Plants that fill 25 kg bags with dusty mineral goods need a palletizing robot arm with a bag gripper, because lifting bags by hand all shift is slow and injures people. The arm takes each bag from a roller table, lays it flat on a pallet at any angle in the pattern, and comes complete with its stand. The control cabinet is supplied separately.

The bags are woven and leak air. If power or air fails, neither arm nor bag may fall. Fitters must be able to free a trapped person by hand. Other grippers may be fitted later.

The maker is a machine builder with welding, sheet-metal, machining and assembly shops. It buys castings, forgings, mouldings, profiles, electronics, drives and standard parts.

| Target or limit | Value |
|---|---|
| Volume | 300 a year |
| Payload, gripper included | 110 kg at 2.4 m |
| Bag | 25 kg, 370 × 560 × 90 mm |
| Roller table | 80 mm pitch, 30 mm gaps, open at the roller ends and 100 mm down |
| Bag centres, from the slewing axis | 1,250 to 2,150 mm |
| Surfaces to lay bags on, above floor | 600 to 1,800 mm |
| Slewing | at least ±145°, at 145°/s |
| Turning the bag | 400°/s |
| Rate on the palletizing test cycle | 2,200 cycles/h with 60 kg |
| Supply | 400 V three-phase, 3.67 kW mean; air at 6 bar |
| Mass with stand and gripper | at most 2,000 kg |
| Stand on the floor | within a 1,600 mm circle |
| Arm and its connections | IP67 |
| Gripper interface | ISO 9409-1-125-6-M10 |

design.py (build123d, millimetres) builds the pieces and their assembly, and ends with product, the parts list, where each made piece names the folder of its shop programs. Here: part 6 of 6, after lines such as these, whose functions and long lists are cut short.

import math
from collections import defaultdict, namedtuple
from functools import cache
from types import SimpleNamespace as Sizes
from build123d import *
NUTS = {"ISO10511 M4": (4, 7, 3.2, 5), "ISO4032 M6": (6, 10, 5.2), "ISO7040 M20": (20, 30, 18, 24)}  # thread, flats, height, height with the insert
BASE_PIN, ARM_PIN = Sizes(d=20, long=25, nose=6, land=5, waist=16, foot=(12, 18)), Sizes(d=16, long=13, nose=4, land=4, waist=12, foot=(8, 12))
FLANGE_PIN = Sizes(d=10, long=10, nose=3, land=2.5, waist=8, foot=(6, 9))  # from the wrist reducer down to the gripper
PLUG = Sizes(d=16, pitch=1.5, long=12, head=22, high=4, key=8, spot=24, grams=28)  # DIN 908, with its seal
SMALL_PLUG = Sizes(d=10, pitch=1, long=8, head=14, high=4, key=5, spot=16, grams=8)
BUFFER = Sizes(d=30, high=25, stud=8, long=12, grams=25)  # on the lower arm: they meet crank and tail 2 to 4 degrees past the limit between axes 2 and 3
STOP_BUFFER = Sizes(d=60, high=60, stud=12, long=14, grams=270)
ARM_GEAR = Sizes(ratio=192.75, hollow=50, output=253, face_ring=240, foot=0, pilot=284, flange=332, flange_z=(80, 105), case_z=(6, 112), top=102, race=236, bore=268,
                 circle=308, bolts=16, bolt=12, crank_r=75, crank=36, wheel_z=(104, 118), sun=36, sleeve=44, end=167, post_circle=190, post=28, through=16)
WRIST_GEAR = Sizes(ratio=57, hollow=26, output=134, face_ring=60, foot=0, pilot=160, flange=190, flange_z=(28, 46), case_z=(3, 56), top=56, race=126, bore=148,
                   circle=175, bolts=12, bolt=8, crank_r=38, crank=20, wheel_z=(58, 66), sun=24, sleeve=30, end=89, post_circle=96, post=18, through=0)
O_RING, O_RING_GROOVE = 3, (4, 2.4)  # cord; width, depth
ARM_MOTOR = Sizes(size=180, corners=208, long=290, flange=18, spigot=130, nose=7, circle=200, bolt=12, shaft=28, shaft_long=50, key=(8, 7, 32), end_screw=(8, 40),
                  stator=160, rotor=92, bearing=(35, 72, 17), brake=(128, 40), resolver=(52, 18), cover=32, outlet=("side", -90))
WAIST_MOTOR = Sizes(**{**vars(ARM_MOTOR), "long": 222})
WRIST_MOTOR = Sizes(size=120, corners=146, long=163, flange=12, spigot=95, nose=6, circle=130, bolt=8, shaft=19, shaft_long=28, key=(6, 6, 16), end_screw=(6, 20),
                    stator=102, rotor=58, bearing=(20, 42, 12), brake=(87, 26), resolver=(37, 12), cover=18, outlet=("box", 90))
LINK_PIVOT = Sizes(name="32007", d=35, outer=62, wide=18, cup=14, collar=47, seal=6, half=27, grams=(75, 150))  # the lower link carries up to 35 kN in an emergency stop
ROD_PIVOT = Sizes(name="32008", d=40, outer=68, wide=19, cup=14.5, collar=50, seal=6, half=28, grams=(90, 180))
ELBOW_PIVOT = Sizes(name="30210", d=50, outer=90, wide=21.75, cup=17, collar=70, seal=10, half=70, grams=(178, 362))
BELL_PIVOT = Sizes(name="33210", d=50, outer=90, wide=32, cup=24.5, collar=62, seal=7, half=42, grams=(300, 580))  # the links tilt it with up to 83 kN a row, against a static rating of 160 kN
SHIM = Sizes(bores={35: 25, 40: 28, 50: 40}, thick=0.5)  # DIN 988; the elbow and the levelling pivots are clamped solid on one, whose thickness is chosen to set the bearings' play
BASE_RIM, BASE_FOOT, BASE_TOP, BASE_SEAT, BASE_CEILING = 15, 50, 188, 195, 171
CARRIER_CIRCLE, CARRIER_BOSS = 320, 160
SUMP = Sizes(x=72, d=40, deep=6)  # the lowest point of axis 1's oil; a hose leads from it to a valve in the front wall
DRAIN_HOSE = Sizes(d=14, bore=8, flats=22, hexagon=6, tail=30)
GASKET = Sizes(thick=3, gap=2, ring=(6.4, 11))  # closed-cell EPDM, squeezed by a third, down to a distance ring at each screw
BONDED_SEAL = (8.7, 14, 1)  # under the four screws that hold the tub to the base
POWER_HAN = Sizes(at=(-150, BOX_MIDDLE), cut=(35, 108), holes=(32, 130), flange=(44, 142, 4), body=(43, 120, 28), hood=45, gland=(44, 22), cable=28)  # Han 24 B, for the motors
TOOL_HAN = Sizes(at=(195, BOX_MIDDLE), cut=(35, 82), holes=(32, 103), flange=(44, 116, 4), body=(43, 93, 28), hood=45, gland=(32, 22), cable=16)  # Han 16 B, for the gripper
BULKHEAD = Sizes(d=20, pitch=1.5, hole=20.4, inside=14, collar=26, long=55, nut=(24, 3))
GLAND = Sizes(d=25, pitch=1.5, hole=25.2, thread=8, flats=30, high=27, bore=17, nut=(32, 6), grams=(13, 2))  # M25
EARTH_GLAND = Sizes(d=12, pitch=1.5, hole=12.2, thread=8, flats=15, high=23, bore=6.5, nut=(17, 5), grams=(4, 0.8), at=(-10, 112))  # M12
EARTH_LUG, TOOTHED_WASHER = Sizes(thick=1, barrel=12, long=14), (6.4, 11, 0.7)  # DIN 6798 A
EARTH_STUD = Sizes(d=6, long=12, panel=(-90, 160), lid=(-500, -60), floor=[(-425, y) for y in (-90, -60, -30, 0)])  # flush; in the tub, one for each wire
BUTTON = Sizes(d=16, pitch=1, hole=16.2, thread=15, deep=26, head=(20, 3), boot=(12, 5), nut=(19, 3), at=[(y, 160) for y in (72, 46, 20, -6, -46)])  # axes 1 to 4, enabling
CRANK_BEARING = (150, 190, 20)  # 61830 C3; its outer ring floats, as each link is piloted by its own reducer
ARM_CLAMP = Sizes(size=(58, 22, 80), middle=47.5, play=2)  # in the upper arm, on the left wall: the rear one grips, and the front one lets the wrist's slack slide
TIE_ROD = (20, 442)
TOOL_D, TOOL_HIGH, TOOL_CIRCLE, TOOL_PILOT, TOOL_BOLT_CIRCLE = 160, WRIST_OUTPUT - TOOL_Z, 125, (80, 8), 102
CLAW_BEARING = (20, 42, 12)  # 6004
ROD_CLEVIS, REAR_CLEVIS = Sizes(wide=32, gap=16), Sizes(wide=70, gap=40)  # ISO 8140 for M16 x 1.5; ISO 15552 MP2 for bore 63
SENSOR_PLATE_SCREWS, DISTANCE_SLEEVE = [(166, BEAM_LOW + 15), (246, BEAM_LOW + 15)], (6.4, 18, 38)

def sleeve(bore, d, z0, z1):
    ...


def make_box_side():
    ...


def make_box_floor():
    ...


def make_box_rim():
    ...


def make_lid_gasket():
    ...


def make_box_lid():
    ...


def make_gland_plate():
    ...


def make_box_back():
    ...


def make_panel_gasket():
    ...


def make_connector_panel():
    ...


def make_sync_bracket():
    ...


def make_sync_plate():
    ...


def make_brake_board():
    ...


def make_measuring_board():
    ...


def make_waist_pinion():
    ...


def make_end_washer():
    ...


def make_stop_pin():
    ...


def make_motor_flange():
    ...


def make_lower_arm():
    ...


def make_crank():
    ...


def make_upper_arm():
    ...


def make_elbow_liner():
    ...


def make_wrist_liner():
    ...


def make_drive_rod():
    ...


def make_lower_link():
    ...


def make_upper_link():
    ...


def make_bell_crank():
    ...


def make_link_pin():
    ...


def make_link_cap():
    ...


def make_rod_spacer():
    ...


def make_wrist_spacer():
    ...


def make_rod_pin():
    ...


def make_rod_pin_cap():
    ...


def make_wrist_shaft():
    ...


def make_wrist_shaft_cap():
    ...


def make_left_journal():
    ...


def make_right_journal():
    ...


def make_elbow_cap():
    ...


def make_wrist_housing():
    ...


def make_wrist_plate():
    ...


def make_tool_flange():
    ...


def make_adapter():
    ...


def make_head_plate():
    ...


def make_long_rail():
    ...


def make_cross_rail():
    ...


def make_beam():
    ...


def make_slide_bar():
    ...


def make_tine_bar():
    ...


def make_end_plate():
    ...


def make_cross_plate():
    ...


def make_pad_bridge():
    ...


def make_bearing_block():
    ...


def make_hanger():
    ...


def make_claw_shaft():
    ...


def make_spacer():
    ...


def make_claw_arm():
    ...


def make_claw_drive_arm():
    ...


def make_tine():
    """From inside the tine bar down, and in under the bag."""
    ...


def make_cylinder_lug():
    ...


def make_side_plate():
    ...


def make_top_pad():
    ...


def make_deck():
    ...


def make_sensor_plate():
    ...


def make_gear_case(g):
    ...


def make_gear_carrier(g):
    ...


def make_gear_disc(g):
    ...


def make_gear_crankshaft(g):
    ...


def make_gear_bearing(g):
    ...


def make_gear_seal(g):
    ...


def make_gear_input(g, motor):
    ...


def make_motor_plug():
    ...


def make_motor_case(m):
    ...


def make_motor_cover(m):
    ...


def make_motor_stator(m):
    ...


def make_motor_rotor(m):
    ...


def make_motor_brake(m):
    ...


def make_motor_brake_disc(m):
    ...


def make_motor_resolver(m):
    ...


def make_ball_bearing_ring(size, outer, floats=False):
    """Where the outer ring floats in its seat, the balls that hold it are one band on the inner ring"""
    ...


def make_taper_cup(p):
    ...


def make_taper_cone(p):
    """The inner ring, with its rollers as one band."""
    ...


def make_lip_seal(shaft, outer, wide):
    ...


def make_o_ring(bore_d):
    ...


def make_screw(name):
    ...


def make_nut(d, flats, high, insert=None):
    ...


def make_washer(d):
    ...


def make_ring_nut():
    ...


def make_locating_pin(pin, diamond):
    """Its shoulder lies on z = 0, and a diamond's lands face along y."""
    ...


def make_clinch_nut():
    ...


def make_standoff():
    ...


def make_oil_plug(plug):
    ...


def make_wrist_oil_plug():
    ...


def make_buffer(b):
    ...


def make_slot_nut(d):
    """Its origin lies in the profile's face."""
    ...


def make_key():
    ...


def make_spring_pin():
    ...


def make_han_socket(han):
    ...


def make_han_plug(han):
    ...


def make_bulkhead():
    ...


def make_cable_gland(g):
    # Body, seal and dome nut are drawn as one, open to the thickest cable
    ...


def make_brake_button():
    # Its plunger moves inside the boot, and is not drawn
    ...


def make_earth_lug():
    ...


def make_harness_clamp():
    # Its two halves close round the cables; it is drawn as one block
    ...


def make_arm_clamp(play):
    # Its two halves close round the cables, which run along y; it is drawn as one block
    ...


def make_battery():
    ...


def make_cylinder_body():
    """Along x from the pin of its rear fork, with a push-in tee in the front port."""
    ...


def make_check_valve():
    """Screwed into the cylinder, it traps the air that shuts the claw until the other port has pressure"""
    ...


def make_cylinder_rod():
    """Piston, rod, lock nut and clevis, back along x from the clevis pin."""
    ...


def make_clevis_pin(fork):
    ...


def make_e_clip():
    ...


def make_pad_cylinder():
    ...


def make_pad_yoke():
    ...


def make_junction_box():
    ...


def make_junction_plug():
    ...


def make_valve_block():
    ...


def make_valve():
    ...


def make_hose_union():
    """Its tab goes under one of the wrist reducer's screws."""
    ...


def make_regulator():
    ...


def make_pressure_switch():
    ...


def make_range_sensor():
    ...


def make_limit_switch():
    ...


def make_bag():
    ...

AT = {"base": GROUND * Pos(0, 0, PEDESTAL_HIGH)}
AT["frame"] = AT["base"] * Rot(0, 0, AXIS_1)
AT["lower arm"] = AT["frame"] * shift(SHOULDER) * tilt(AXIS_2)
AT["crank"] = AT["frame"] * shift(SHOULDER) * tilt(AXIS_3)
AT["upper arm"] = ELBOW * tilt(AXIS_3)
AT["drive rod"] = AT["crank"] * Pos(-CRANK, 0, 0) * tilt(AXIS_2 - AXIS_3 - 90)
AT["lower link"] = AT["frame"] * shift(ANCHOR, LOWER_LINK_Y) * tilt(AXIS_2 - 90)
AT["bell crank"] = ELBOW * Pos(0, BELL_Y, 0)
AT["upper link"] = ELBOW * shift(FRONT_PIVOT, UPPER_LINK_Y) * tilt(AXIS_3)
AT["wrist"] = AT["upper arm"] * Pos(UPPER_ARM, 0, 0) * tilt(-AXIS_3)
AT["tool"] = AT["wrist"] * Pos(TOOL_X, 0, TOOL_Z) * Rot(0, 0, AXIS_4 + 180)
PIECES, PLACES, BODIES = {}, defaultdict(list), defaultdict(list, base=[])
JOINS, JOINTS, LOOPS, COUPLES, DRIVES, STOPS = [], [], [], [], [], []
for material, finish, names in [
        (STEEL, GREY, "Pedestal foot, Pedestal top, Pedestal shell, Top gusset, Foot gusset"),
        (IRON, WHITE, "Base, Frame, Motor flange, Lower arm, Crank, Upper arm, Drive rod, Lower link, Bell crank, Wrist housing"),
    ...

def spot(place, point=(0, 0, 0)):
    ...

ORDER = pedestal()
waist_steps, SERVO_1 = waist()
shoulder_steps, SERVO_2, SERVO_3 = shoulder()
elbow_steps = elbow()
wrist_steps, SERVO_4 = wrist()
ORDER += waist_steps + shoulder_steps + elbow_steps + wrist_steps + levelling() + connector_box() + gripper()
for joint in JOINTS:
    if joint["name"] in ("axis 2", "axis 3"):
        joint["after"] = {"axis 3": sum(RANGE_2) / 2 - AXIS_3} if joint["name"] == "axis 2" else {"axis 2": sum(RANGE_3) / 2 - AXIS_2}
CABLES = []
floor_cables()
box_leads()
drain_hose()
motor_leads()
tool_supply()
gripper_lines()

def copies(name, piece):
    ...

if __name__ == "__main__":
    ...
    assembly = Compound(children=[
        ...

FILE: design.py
        *copies("Waist motor stator", make_motor_stator(WAIST_MOTOR)),  # Waist motor stator
        *copies("Waist motor rotor", make_motor_rotor(WAIST_MOTOR)),  # Waist motor rotor
        *copies("Waist motor case", make_motor_case(WAIST_MOTOR)),  # Waist motor case
        *copies("Waist motor cover", make_motor_cover(WAIST_MOTOR)),  # Waist motor cover
        *copies("Waist motor brake", make_motor_brake(WAIST_MOTOR)),  # Waist motor brake
        *copies("Waist motor brake disc", make_motor_brake_disc(WAIST_MOTOR)),  # Waist motor brake disc
        *copies("Waist motor resolver", make_motor_resolver(WAIST_MOTOR)),  # Waist motor resolver
        *copies("Waist motor bearing outer ring", make_ball_bearing_ring(WAIST_MOTOR.bearing, True)),  # Waist motor bearing outer ring
        *copies("Waist motor bearing inner ring", make_ball_bearing_ring(WAIST_MOTOR.bearing, False)),  # Waist motor bearing inner ring
        *copies("Waist motor O ring", make_o_ring(WAIST_MOTOR.spigot - 2 * O_RING_GROOVE[1])),  # Waist motor O ring
        *copies("Waist motor plug", make_motor_plug()),  # Waist motor plug
        *copies("White cap screw M12x35", make_screw("ISO4762 M12x35")),  # White cap screw M12x35
        *copies("Waist pinion", make_waist_pinion()),  # Waist pinion
        *copies("White cap screw M12x50", make_screw("ISO4762 M12x50")),  # White cap screw M12x50
        *copies("Stop pin", make_stop_pin()),  # Stop pin
        *copies("Cap screw M16x60", make_screw("ISO4762 M16x60")),  # Cap screw M16x60
        *copies("End washer", make_end_washer()),  # End washer
        *copies("Cap screw M8x40", make_screw("ISO4762 M8x40")),  # Cap screw M8x40
        *copies("Washer M24", make_washer(24)),  # Washer M24
        *copies("Hexagon bolt M24x90", make_screw("ISO4017 M24x90")),  # Hexagon bolt M24x90
        *copies("Oil plug", make_oil_plug(PLUG)),  # Oil plug
        *copies("Drain plug", make_oil_plug(PLUG)),  # Drain plug
        *copies("Stop buffer", make_buffer(STOP_BUFFER)),  # Stop buffer
        *copies("Lower arm", make_lower_arm()),  # Lower arm
        *copies("Crank", make_crank()),  # Crank
        *copies("Crank bearing outer ring", make_ball_bearing_ring(CRANK_BEARING, True, floats=True)),  # Crank bearing outer ring
        *copies("Crank bearing inner ring", make_ball_bearing_ring(CRANK_BEARING, False, floats=True)),  # Crank bearing inner ring
        *copies("Damper", make_buffer(BUFFER)),  # Damper
        *copies("Harness clamp", make_harness_clamp()),  # Harness clamp
        *copies("White cap screw M6x50", make_screw("ISO4762 M6x50")),  # White cap screw M6x50
        *copies("Diamond pin 16", make_locating_pin(ARM_PIN, True)),  # Diamond pin 16
        *copies("Arm reducer case", make_gear_case(ARM_GEAR)),  # Arm reducer case
        *copies("Arm reducer carrier", make_gear_carrier(ARM_GEAR)),  # Arm reducer carrier
        *copies("Arm reducer crankshaft", make_gear_crankshaft(ARM_GEAR)),  # Arm reducer crankshaft
        *copies("Arm reducer input gear", make_gear_input(ARM_GEAR, ARM_MOTOR)),  # Arm reducer input gear
        *copies("Arm reducer cycloid disc", make_gear_disc(ARM_GEAR)),  # Arm reducer cycloid disc
        *copies("Arm reducer main bearing", make_gear_bearing(ARM_GEAR)),  # Arm reducer main bearing
        *copies("Arm reducer lip seal", make_gear_seal(ARM_GEAR)),  # Arm reducer lip seal
        *copies("Arm reducer O ring", make_o_ring(ARM_GEAR.pilot - 2 * O_RING_GROOVE[1])),  # Arm reducer O ring
        *copies("Arm reducer face O ring", make_o_ring(ARM_GEAR.face_ring)),  # Arm reducer face O ring
        *copies("Arm motor stator", make_motor_stator(ARM_MOTOR)),  # Arm motor stator
        *copies("Arm motor rotor", make_motor_rotor(ARM_MOTOR)),  # Arm motor rotor
        *copies("Arm motor case", make_motor_case(ARM_MOTOR)),  # Arm motor case
        *copies("Arm motor cover", make_motor_cover(ARM_MOTOR)),  # Arm motor cover
        *copies("Arm motor brake", make_motor_brake(ARM_MOTOR)),  # Arm motor brake
        *copies("Arm motor brake disc", make_motor_brake_disc(ARM_MOTOR)),  # Arm motor brake disc
        *copies("Arm motor resolver", make_motor_resolver(ARM_MOTOR)),  # Arm motor resolver
        *copies("Arm motor bearing outer ring", make_ball_bearing_ring(ARM_MOTOR.bearing, True)),  # Arm motor bearing outer ring
        *copies("Arm motor bearing inner ring", make_ball_bearing_ring(ARM_MOTOR.bearing, False)),  # Arm motor bearing inner ring
        *copies("Arm motor O ring", make_o_ring(ARM_MOTOR.spigot - 2 * O_RING_GROOVE[1])),  # Arm motor O ring
        *copies("Arm motor plug", make_motor_plug()),  # Arm motor plug
        *copies("Cap screw M16x130", make_screw("ISO4762 M16x130")),  # Cap screw M16x130
        *copies("Motor flange", make_motor_flange()),  # Motor flange
        *copies("White cap screw M12x65", make_screw("ISO4762 M12x65")),  # White cap screw M12x65
        *copies("Upper arm", make_upper_arm()),  # Upper arm
        *copies("Elbow liner", make_elbow_liner()),  # Elbow liner
        *copies("Wrist liner", make_wrist_liner()),  # Wrist liner
        *copies("Arm clamp", make_arm_clamp(0)),  # Arm clamp
        *copies("Arm guide", make_arm_clamp(ARM_CLAMP.play)),  # Arm guide
        *copies("White button screw M10x25", make_screw("ISO7380 M10x25")),  # White button screw M10x25
        *copies("Drive rod", make_drive_rod()),  # Drive rod
        *copies("Bearing 30210 outer ring", make_taper_cup(ELBOW_PIVOT)),  # Bearing 30210 outer ring
        *copies("Bearing 30210 inner ring", make_taper_cone(ELBOW_PIVOT)),  # Bearing 30210 inner ring
        *copies("Lip seal 70", make_lip_seal(ELBOW_PIVOT.collar, ELBOW_PIVOT.outer, ELBOW_PIVOT.seal)),  # Lip seal 70
        *copies("Bearing 32008 outer ring", make_taper_cup(ROD_PIVOT)),  # Bearing 32008 outer ring
        *copies("Bearing 32008 inner ring", make_taper_cone(ROD_PIVOT)),  # Bearing 32008 inner ring
        *copies("Lip seal 50", make_lip_seal(ROD_PIVOT.collar, ROD_PIVOT.outer, ROD_PIVOT.seal)),  # Lip seal 50
        *copies("Left journal", make_left_journal()),  # Left journal
        *copies("Ring nut", make_ring_nut()),  # Ring nut
        *copies("Right journal", make_right_journal()),  # Right journal
        *copies("Rod spacer", make_rod_spacer()),  # Rod spacer
        *copies("Rod pin", make_rod_pin()),  # Rod pin
        *copies("Rod pin cap", make_rod_pin_cap()),  # Rod pin cap
        *copies("Shim 40", sleeve(SHIM.bores[40], 40, 0, SHIM.thick)),  # Shim 40
        *copies("Cap screw M12x35", make_screw("ISO4762 M12x35")),  # Cap screw M12x35
        *copies("Wrist housing", make_wrist_housing()),  # Wrist housing
        *copies("Wrist reducer case", make_gear_case(WRIST_GEAR)),  # Wrist reducer case
        *copies("Wrist reducer carrier", make_gear_carrier(WRIST_GEAR)),  # Wrist reducer carrier
        *copies("Wrist reducer crankshaft", make_gear_crankshaft(WRIST_GEAR)),  # Wrist reducer crankshaft
        *copies("Wrist reducer input gear", make_gear_input(WRIST_GEAR, WRIST_MOTOR)),  # Wrist reducer input gear
        *copies("Wrist reducer cycloid disc", make_gear_disc(WRIST_GEAR)),  # Wrist reducer cycloid disc
        *copies("Wrist reducer main bearing", make_gear_bearing(WRIST_GEAR)),  # Wrist reducer main bearing
        *copies("Wrist reducer lip seal", make_gear_seal(WRIST_GEAR)),  # Wrist reducer lip seal
        *copies("Wrist reducer O ring", make_o_ring(WRIST_GEAR.pilot - 2 * O_RING_GROOVE[1])),  # Wrist reducer O ring
        *copies("Wrist reducer face O ring", make_o_ring(WRIST_GEAR.face_ring)),  # Wrist reducer face O ring
        *copies("Wrist motor stator", make_motor_stator(WRIST_MOTOR)),  # Wrist motor stator
        *copies("Wrist motor rotor", make_motor_rotor(WRIST_MOTOR)),  # Wrist motor rotor
        *copies("Wrist motor case", make_motor_case(WRIST_MOTOR)),  # Wrist motor case
        *copies("Wrist motor cover", make_motor_cover(WRIST_MOTOR)),  # Wrist motor cover
        *copies("Wrist motor brake", make_motor_brake(WRIST_MOTOR)),  # Wrist motor brake
        *copies("Wrist motor brake disc", make_motor_brake_disc(WRIST_MOTOR)),  # Wrist motor brake disc
        *copies("Wrist motor resolver", make_motor_resolver(WRIST_MOTOR)),  # Wrist motor resolver
        *copies("Wrist motor bearing outer ring", make_ball_bearing_ring(WRIST_MOTOR.bearing, True)),  # Wrist motor bearing outer ring
        *copies("Wrist motor bearing inner ring", make_ball_bearing_ring(WRIST_MOTOR.bearing, False)),  # Wrist motor bearing inner ring
        *copies("Wrist motor O ring", make_o_ring(WRIST_MOTOR.spigot - 2 * O_RING_GROOVE[1])),  # Wrist motor O ring
        *copies("Wrist motor plug", make_motor_plug()),  # Wrist motor plug
        *copies("White cap screw M8x25", make_screw("ISO4762 M8x25")),  # White cap screw M8x25
        *copies("Tool flange", make_tool_flange()),  # Tool flange
        *copies("Wrist drain plug", make_oil_plug(SMALL_PLUG)),  # Wrist drain plug
        *copies("Hose union", make_hose_union()),  # Hose union
        *copies("White cap screw M8x30", make_screw("ISO4762 M8x30")),  # White cap screw M8x30
        *copies("Cap screw M10x40", make_screw("ISO4762 M10x40")),  # Cap screw M10x40
        *copies("Diamond pin 10", make_locating_pin(FLANGE_PIN, True)),  # Diamond pin 10
        *copies("Round pin 10", make_locating_pin(FLANGE_PIN, False)),  # Round pin 10
        *copies("Cap screw M6x20", make_screw("ISO4762 M6x20")),  # Cap screw M6x20
        *copies("Wrist oil plug", make_wrist_oil_plug()),  # Wrist oil plug
        *copies("Wrist plate", make_wrist_plate()),  # Wrist plate
        *copies("Wrist spacer", make_wrist_spacer()),  # Wrist spacer
        *copies("Wrist shaft", make_wrist_shaft()),  # Wrist shaft
        *copies("Wrist shaft cap", make_wrist_shaft_cap()),  # Wrist shaft cap
        *copies("Cap screw M12x30", make_screw("ISO4762 M12x30")),  # Cap screw M12x30
        *copies("Upper link", make_upper_link()),  # Upper link
        *copies("Bearing 32007 outer ring", make_taper_cup(LINK_PIVOT)),  # Bearing 32007 outer ring
        *copies("Bearing 32007 inner ring", make_taper_cone(LINK_PIVOT)),  # Bearing 32007 inner ring
        *copies("Lip seal 47", make_lip_seal(LINK_PIVOT.collar, LINK_PIVOT.outer, LINK_PIVOT.seal)),  # Lip seal 47
        *copies("Link pin", make_link_pin()),  # Link pin
        *copies("Shim 35", sleeve(SHIM.bores[35], 35, 0, SHIM.thick)),  # Shim 35
        *copies("Link cap", make_link_cap()),  # Link cap
        *copies("White countersunk screw M12x110", make_screw("ISO10642 M12x110")),  # White countersunk screw M12x110
        *copies("White countersunk screw M12x100", make_screw("ISO10642 M12x100")),  # White countersunk screw M12x100
        *copies("Lower link", make_lower_link()),  # Lower link
        *copies("Bell crank", make_bell_crank()),  # Bell crank
        *copies("Bearing 33210 outer ring", make_taper_cup(BELL_PIVOT)),  # Bearing 33210 outer ring
        *copies("Bearing 33210 inner ring", make_taper_cone(BELL_PIVOT)),  # Bearing 33210 inner ring
        *copies("Lip seal 62", make_lip_seal(BELL_PIVOT.collar, BELL_PIVOT.outer, BELL_PIVOT.seal)),  # Lip seal 62
        *copies("Shim 50", sleeve(SHIM.bores[50], 50, 0, SHIM.thick)),  # Shim 50
        *copies("Tie rod", sleeve(0, TIE_ROD[0], -TIE_ROD[1], 0)),  # Tie rod
        *copies("Elbow cap", make_elbow_cap()),  # Elbow cap
        *copies("Washer M20", make_washer(20)),  # Washer M20
        *copies("Nut M20", make_nut(*NUTS["ISO7040 M20"])),  # Nut M20
        *copies("Box floor", make_box_floor()),  # Box floor
        *copies("Box side", make_box_side()),  # Box side
        *copies("Box rim", make_box_rim()),  # Box rim
        *copies("Box back", make_box_back()),  # Box back
        *copies("Lid gasket", make_lid_gasket()),  # Lid gasket
        *copies("Panel gasket", make_panel_gasket()),  # Panel gasket
        *copies("Distance ring", sleeve(*GASKET.ring, 0, GASKET.gap)),  # Distance ring
        *copies("Bonded seal", sleeve(*BONDED_SEAL[:2], 0, BONDED_SEAL[2])),  # Bonded seal
        *copies("White button screw M6x12", make_screw("ISO7380 M6x12")),  # White button screw M6x12
        *copies("Connector panel", make_connector_panel()),  # Connector panel
        *copies("Clinch nut", make_clinch_nut()),  # Clinch nut
        *copies("Standoff", make_standoff()),  # Standoff
        *copies("Measuring board", make_measuring_board()),  # Measuring board
        *copies("Cap screw M3x8", make_screw("ISO4762 M3x8")),  # Cap screw M3x8
        *copies("Battery", make_battery()),  # Battery
        *copies("Power socket", make_han_socket(POWER_HAN)),  # Power socket
        *copies("Power plug", make_han_plug(POWER_HAN)),  # Power plug
        *copies("Tool socket", make_han_socket(TOOL_HAN)),  # Tool socket
        *copies("Tool plug", make_han_plug(TOOL_HAN)),  # Tool plug
        *copies("Signal connector", make_bulkhead()),  # Signal connector
        *copies("Air coupling", make_bulkhead()),  # Air coupling
        *copies("Brake board", make_brake_board()),  # Brake board
        *copies("Brake button", make_brake_button()),  # Brake button
        *copies("Brake button nut", make_nut(BUTTON.d, *BUTTON.nut)),  # Brake button nut
        *copies("Cap screw M4x12", make_screw("ISO4762 M4x12")),  # Cap screw M4x12
        *copies("Nut M4", make_nut(*NUTS["ISO10511 M4"])),  # Nut M4
        *copies("Lock nut", make_nut(BULKHEAD.d, *BULKHEAD.nut)),  # Lock nut
        *copies("Gland plate", make_gland_plate()),  # Gland plate
        *copies("Cable gland", make_cable_gland(GLAND)),  # Cable gland
        *copies("Gland nut", make_nut(GLAND.d, *GLAND.nut)),  # Gland nut
        *copies("Earth gland", make_cable_gland(EARTH_GLAND)),  # Earth gland
        *copies("Earth gland nut", make_nut(EARTH_GLAND.d, *EARTH_GLAND.nut)),  # Earth gland nut
        *copies("Earth lug", make_earth_lug()),  # Earth lug
        *copies("Toothed washer", sleeve(*TOOTHED_WASHER[:2], 0, TOOTHED_WASHER[2])),  # Toothed washer
        *copies("Earth stud", sleeve(0, EARTH_STUD.d, 0, EARTH_STUD.long)),  # Earth stud
        *copies("Nut M6", make_nut(*NUTS["ISO4032 M6"])),  # Nut M6
        *copies("Button screw M6x12", make_screw("ISO7380 M6x12")),  # Button screw M6x12
        *copies("Cap screw M6x10", make_screw("ISO4762 M6x10")),  # Cap screw M6x10
        *copies("Cap screw M8x16", make_screw("ISO4762 M8x16")),  # Cap screw M8x16
        *copies("Box lid", make_box_lid()),  # Box lid
        *copies("Sync bracket", make_sync_bracket()),  # Sync bracket
        *copies("Sync plate", make_sync_plate()),  # Sync plate
        *copies("Claw shaft", make_claw_shaft()),  # Claw shaft
        *copies("Bearing block", make_bearing_block()),  # Bearing block
        *copies("Claw bearing outer ring", make_ball_bearing_ring(CLAW_BEARING, True)),  # Claw bearing outer ring
        *copies("Claw bearing inner ring", make_ball_bearing_ring(CLAW_BEARING, False)),  # Claw bearing inner ring
        *copies("Key", make_key()),  # Key
        *copies("Spacer", make_spacer()),  # Spacer
        *copies("Claw arm", make_claw_arm()),  # Claw arm
        *copies("Button screw M8x20", make_screw("ISO7380 M8x20")),  # Button screw M8x20
        *copies("Claw drive arm", make_claw_drive_arm()),  # Claw drive arm
        *copies("Tine bar", make_tine_bar()),  # Tine bar
        *copies("Tine", make_tine()),  # Tine
        *copies("Spring pin", make_spring_pin()),  # Spring pin
        *copies("Hanger", make_hanger()),  # Hanger
        *copies("Cross plate", make_cross_plate()),  # Cross plate
        *copies("Cap screw M6x25", make_screw("ISO4762 M6x25")),  # Cap screw M6x25
        *copies("Slide bar", make_slide_bar()),  # Slide bar
        *copies("Slot nut M6", make_slot_nut(6)),  # Slot nut M6
        *copies("Side plate", make_side_plate()),  # Side plate
        *copies("Button screw M8x25", make_screw("ISO7380 M8x25")),  # Button screw M8x25
        *copies("Cap screw M8x45", make_screw("ISO4762 M8x45")),  # Cap screw M8x45
        *copies("Claw cylinder", make_cylinder_body()),  # Claw cylinder
        *copies("Claw cylinder rod", make_cylinder_rod()),  # Claw cylinder rod
        *copies("Clevis pin", make_clevis_pin(ROD_CLEVIS)),  # Clevis pin
        *copies("Rear clevis pin", make_clevis_pin(REAR_CLEVIS)),  # Rear clevis pin
        *copies("Check valve", make_check_valve()),  # Check valve
        *copies("E clip", make_e_clip()),  # E clip
        *copies("Cylinder lug", make_cylinder_lug()),  # Cylinder lug
        *copies("Button screw M6x20", make_screw("ISO7380 M6x20")),  # Button screw M6x20
        *copies("Beam", make_beam()),  # Beam
        *copies("Slot nut M8", make_slot_nut(8)),  # Slot nut M8
        *copies("End plate", make_end_plate()),  # End plate
        *copies("Pad cylinder", make_pad_cylinder()),  # Pad cylinder
        *copies("Pad cylinder yoke", make_pad_yoke()),  # Pad cylinder yoke
        *copies("Pad bridge", make_pad_bridge()),  # Pad bridge
        *copies("Top pad", make_top_pad()),  # Top pad
        *copies("Junction box", make_junction_box()),  # Junction box
        *copies("Junction box plug", make_junction_plug()),  # Junction box plug
        *copies("Valve block", make_valve_block()),  # Valve block
        *copies("Valve", make_valve()),  # Valve
        *copies("Deck", make_deck()),  # Deck
        *copies("Range sensor", make_range_sensor()),  # Range sensor
        *copies("Limit switch", make_limit_switch()),  # Limit switch
        *copies("Distance sleeve", sleeve(*DISTANCE_SLEEVE[:2], 0, DISTANCE_SLEEVE[2])),  # Distance sleeve
        *copies("Sensor plate", make_sensor_plate()),  # Sensor plate
        *copies("Cap screw M6x50", make_screw("ISO4762 M6x50")),  # Cap screw M6x50
        *copies("Cap screw M4x35", make_screw("ISO4762 M4x35")),  # Cap screw M4x35
        *copies("Air regulator", make_regulator()),  # Air regulator
        *copies("Pressure switch", make_pressure_switch()),  # Pressure switch
        *copies("Head plate", make_head_plate()),  # Head plate
        *copies("Cross rail", make_cross_rail()),  # Cross rail
        *copies("Long rail", make_long_rail()),  # Long rail
        *copies("Bag", make_bag()),  # Bag
        *copies("Adapter", make_adapter()),  # Adapter
        *copies("Cap screw M10x30", make_screw("ISO4762 M10x30")),  # Cap screw M10x30
        *copies("Countersunk screw M6x25", make_screw("ISO10642 M6x25")),  # Countersunk screw M6x25
        *copies("Countersunk screw M6x60", make_screw("ISO10642 M6x60")),  # Countersunk screw M6x60
    ])

    product = {
        "name": "Four-axis palletizing robot with bag gripper",
        "yearly": 300,
        "pieces": PIECES,
        "bodies": dict(BODIES),
        "joins": JOINS,
        "joints": JOINTS,
        "loops": LOOPS,
        "couples": COUPLES,
        "stops": STOPS,
        "drives": DRIVES,
        "tools": [{"on": "Tool flange-1", "at": spot(AT["tool"]), "payload_kg": 110}],
        # Supply, all from the cabinet, which fuses each rail. Its two-channel stop circuit has the drives brake the arm, opens the brakes' FREE line, and then drops the drives' contactors:
        #   400 V drive outputs, 19 A (50 A peak) for axes 1 to 3 and 4 A (13 A peak) for axis 4: floor cable of 6 mm2, power plug with 70 A contacts, then a lead of 4 mm2 (axis 4: 1 mm2) to each motor's plug.
        #   Protective earth: power plug, then a lead to its own stud in the box's tub; from there a wire each to panel, lid and base, and a core in each motor's power lead.
        #   24 V, 4 A for the brakes, as FREE and as a permanent rail: power plug, brake board, then a pair in each motor's power lead. By hand a brake is freed, also in a stop, with the enabling button
        #     and its own button, whose contacts lie in series in the coil's feed. Two lines tell the cabinet whether a button sticks and whether a coil is live.
        #     With the cabinet dead, the plug of a portable, fused 24 V battery goes into the power socket and feeds the permanent rail alone.
        #   24 V, 0.4 A and the serial link: signal connector, measuring board, then one resolver lead to each motor's plug. A 7.2 V battery keeps the turn counts, at 0.5 mA, for over three years.
        #   24 V, 2 A and fieldbus for the gripper: tool plug and bus connector, tool cable, junction box, then valves, range sensor, limit, pressure and reed switches.
        #   Air, 6 bar: air coupling, tool hose, regulator, valve terminal, two hoses to each cylinder. Without power the valves stay set; without air the check valves on the cylinders keep the claws shut.
        "cables": CABLES,
        "order": ORDER,
        "show": [{"move": {"axis 2": -25, "axis 3": 5}, "seconds": 0.8},
                 {"move": {"axis 1": -110, "axis 4": 90}, "seconds": 1.3},
                 {"move": {"axis 2": 15, "axis 3": 60}, "seconds": 1},
                 {"move": {"grip 1": 50, "grip 2": 50, "pad": 90}, "seconds": 0.6},
                 {"move": {"grip 1": 0, "grip 2": 0, "pad": 0}, "seconds": 0.6},
                 {"move": {"axis 2": -15, "axis 3": 5}, "seconds": 0.9},
                 {"move": {"axis 1": 0, "axis 2": 0, "axis 3": 0, "axis 4": 0}, "seconds": 1.3}],
        "spec": {"grams": 925000 + 680000 + 60000,
                 "volts": 400, "watts": 3670, "ip": 67, "mates": [["Tool flange-1", f"PCD {TOOL_CIRCLE}"]],
                 "flows": [{"of": "oil", "bar": 0, "in": spot(AT["base"], (SUMP.x, 0, BASE_SEAT - SUMP.deep - 2)),
                            "out": spot(AT["base"], (SUMP.x, 0, CARRIER_BOSS - DRAIN_HOSE.tail + 2)), "bore": DRAIN_HOSE.bore}],
                 "work": [{"drive": f"grip {n}", "by": "fluid", "out": f"claw {n}", "travel": 40, "newtons": 106000, "rated": 1870} for n in (1, 2)]},
        "stands": False,
        "mounted": ["Pedestal foot-1"],
    }
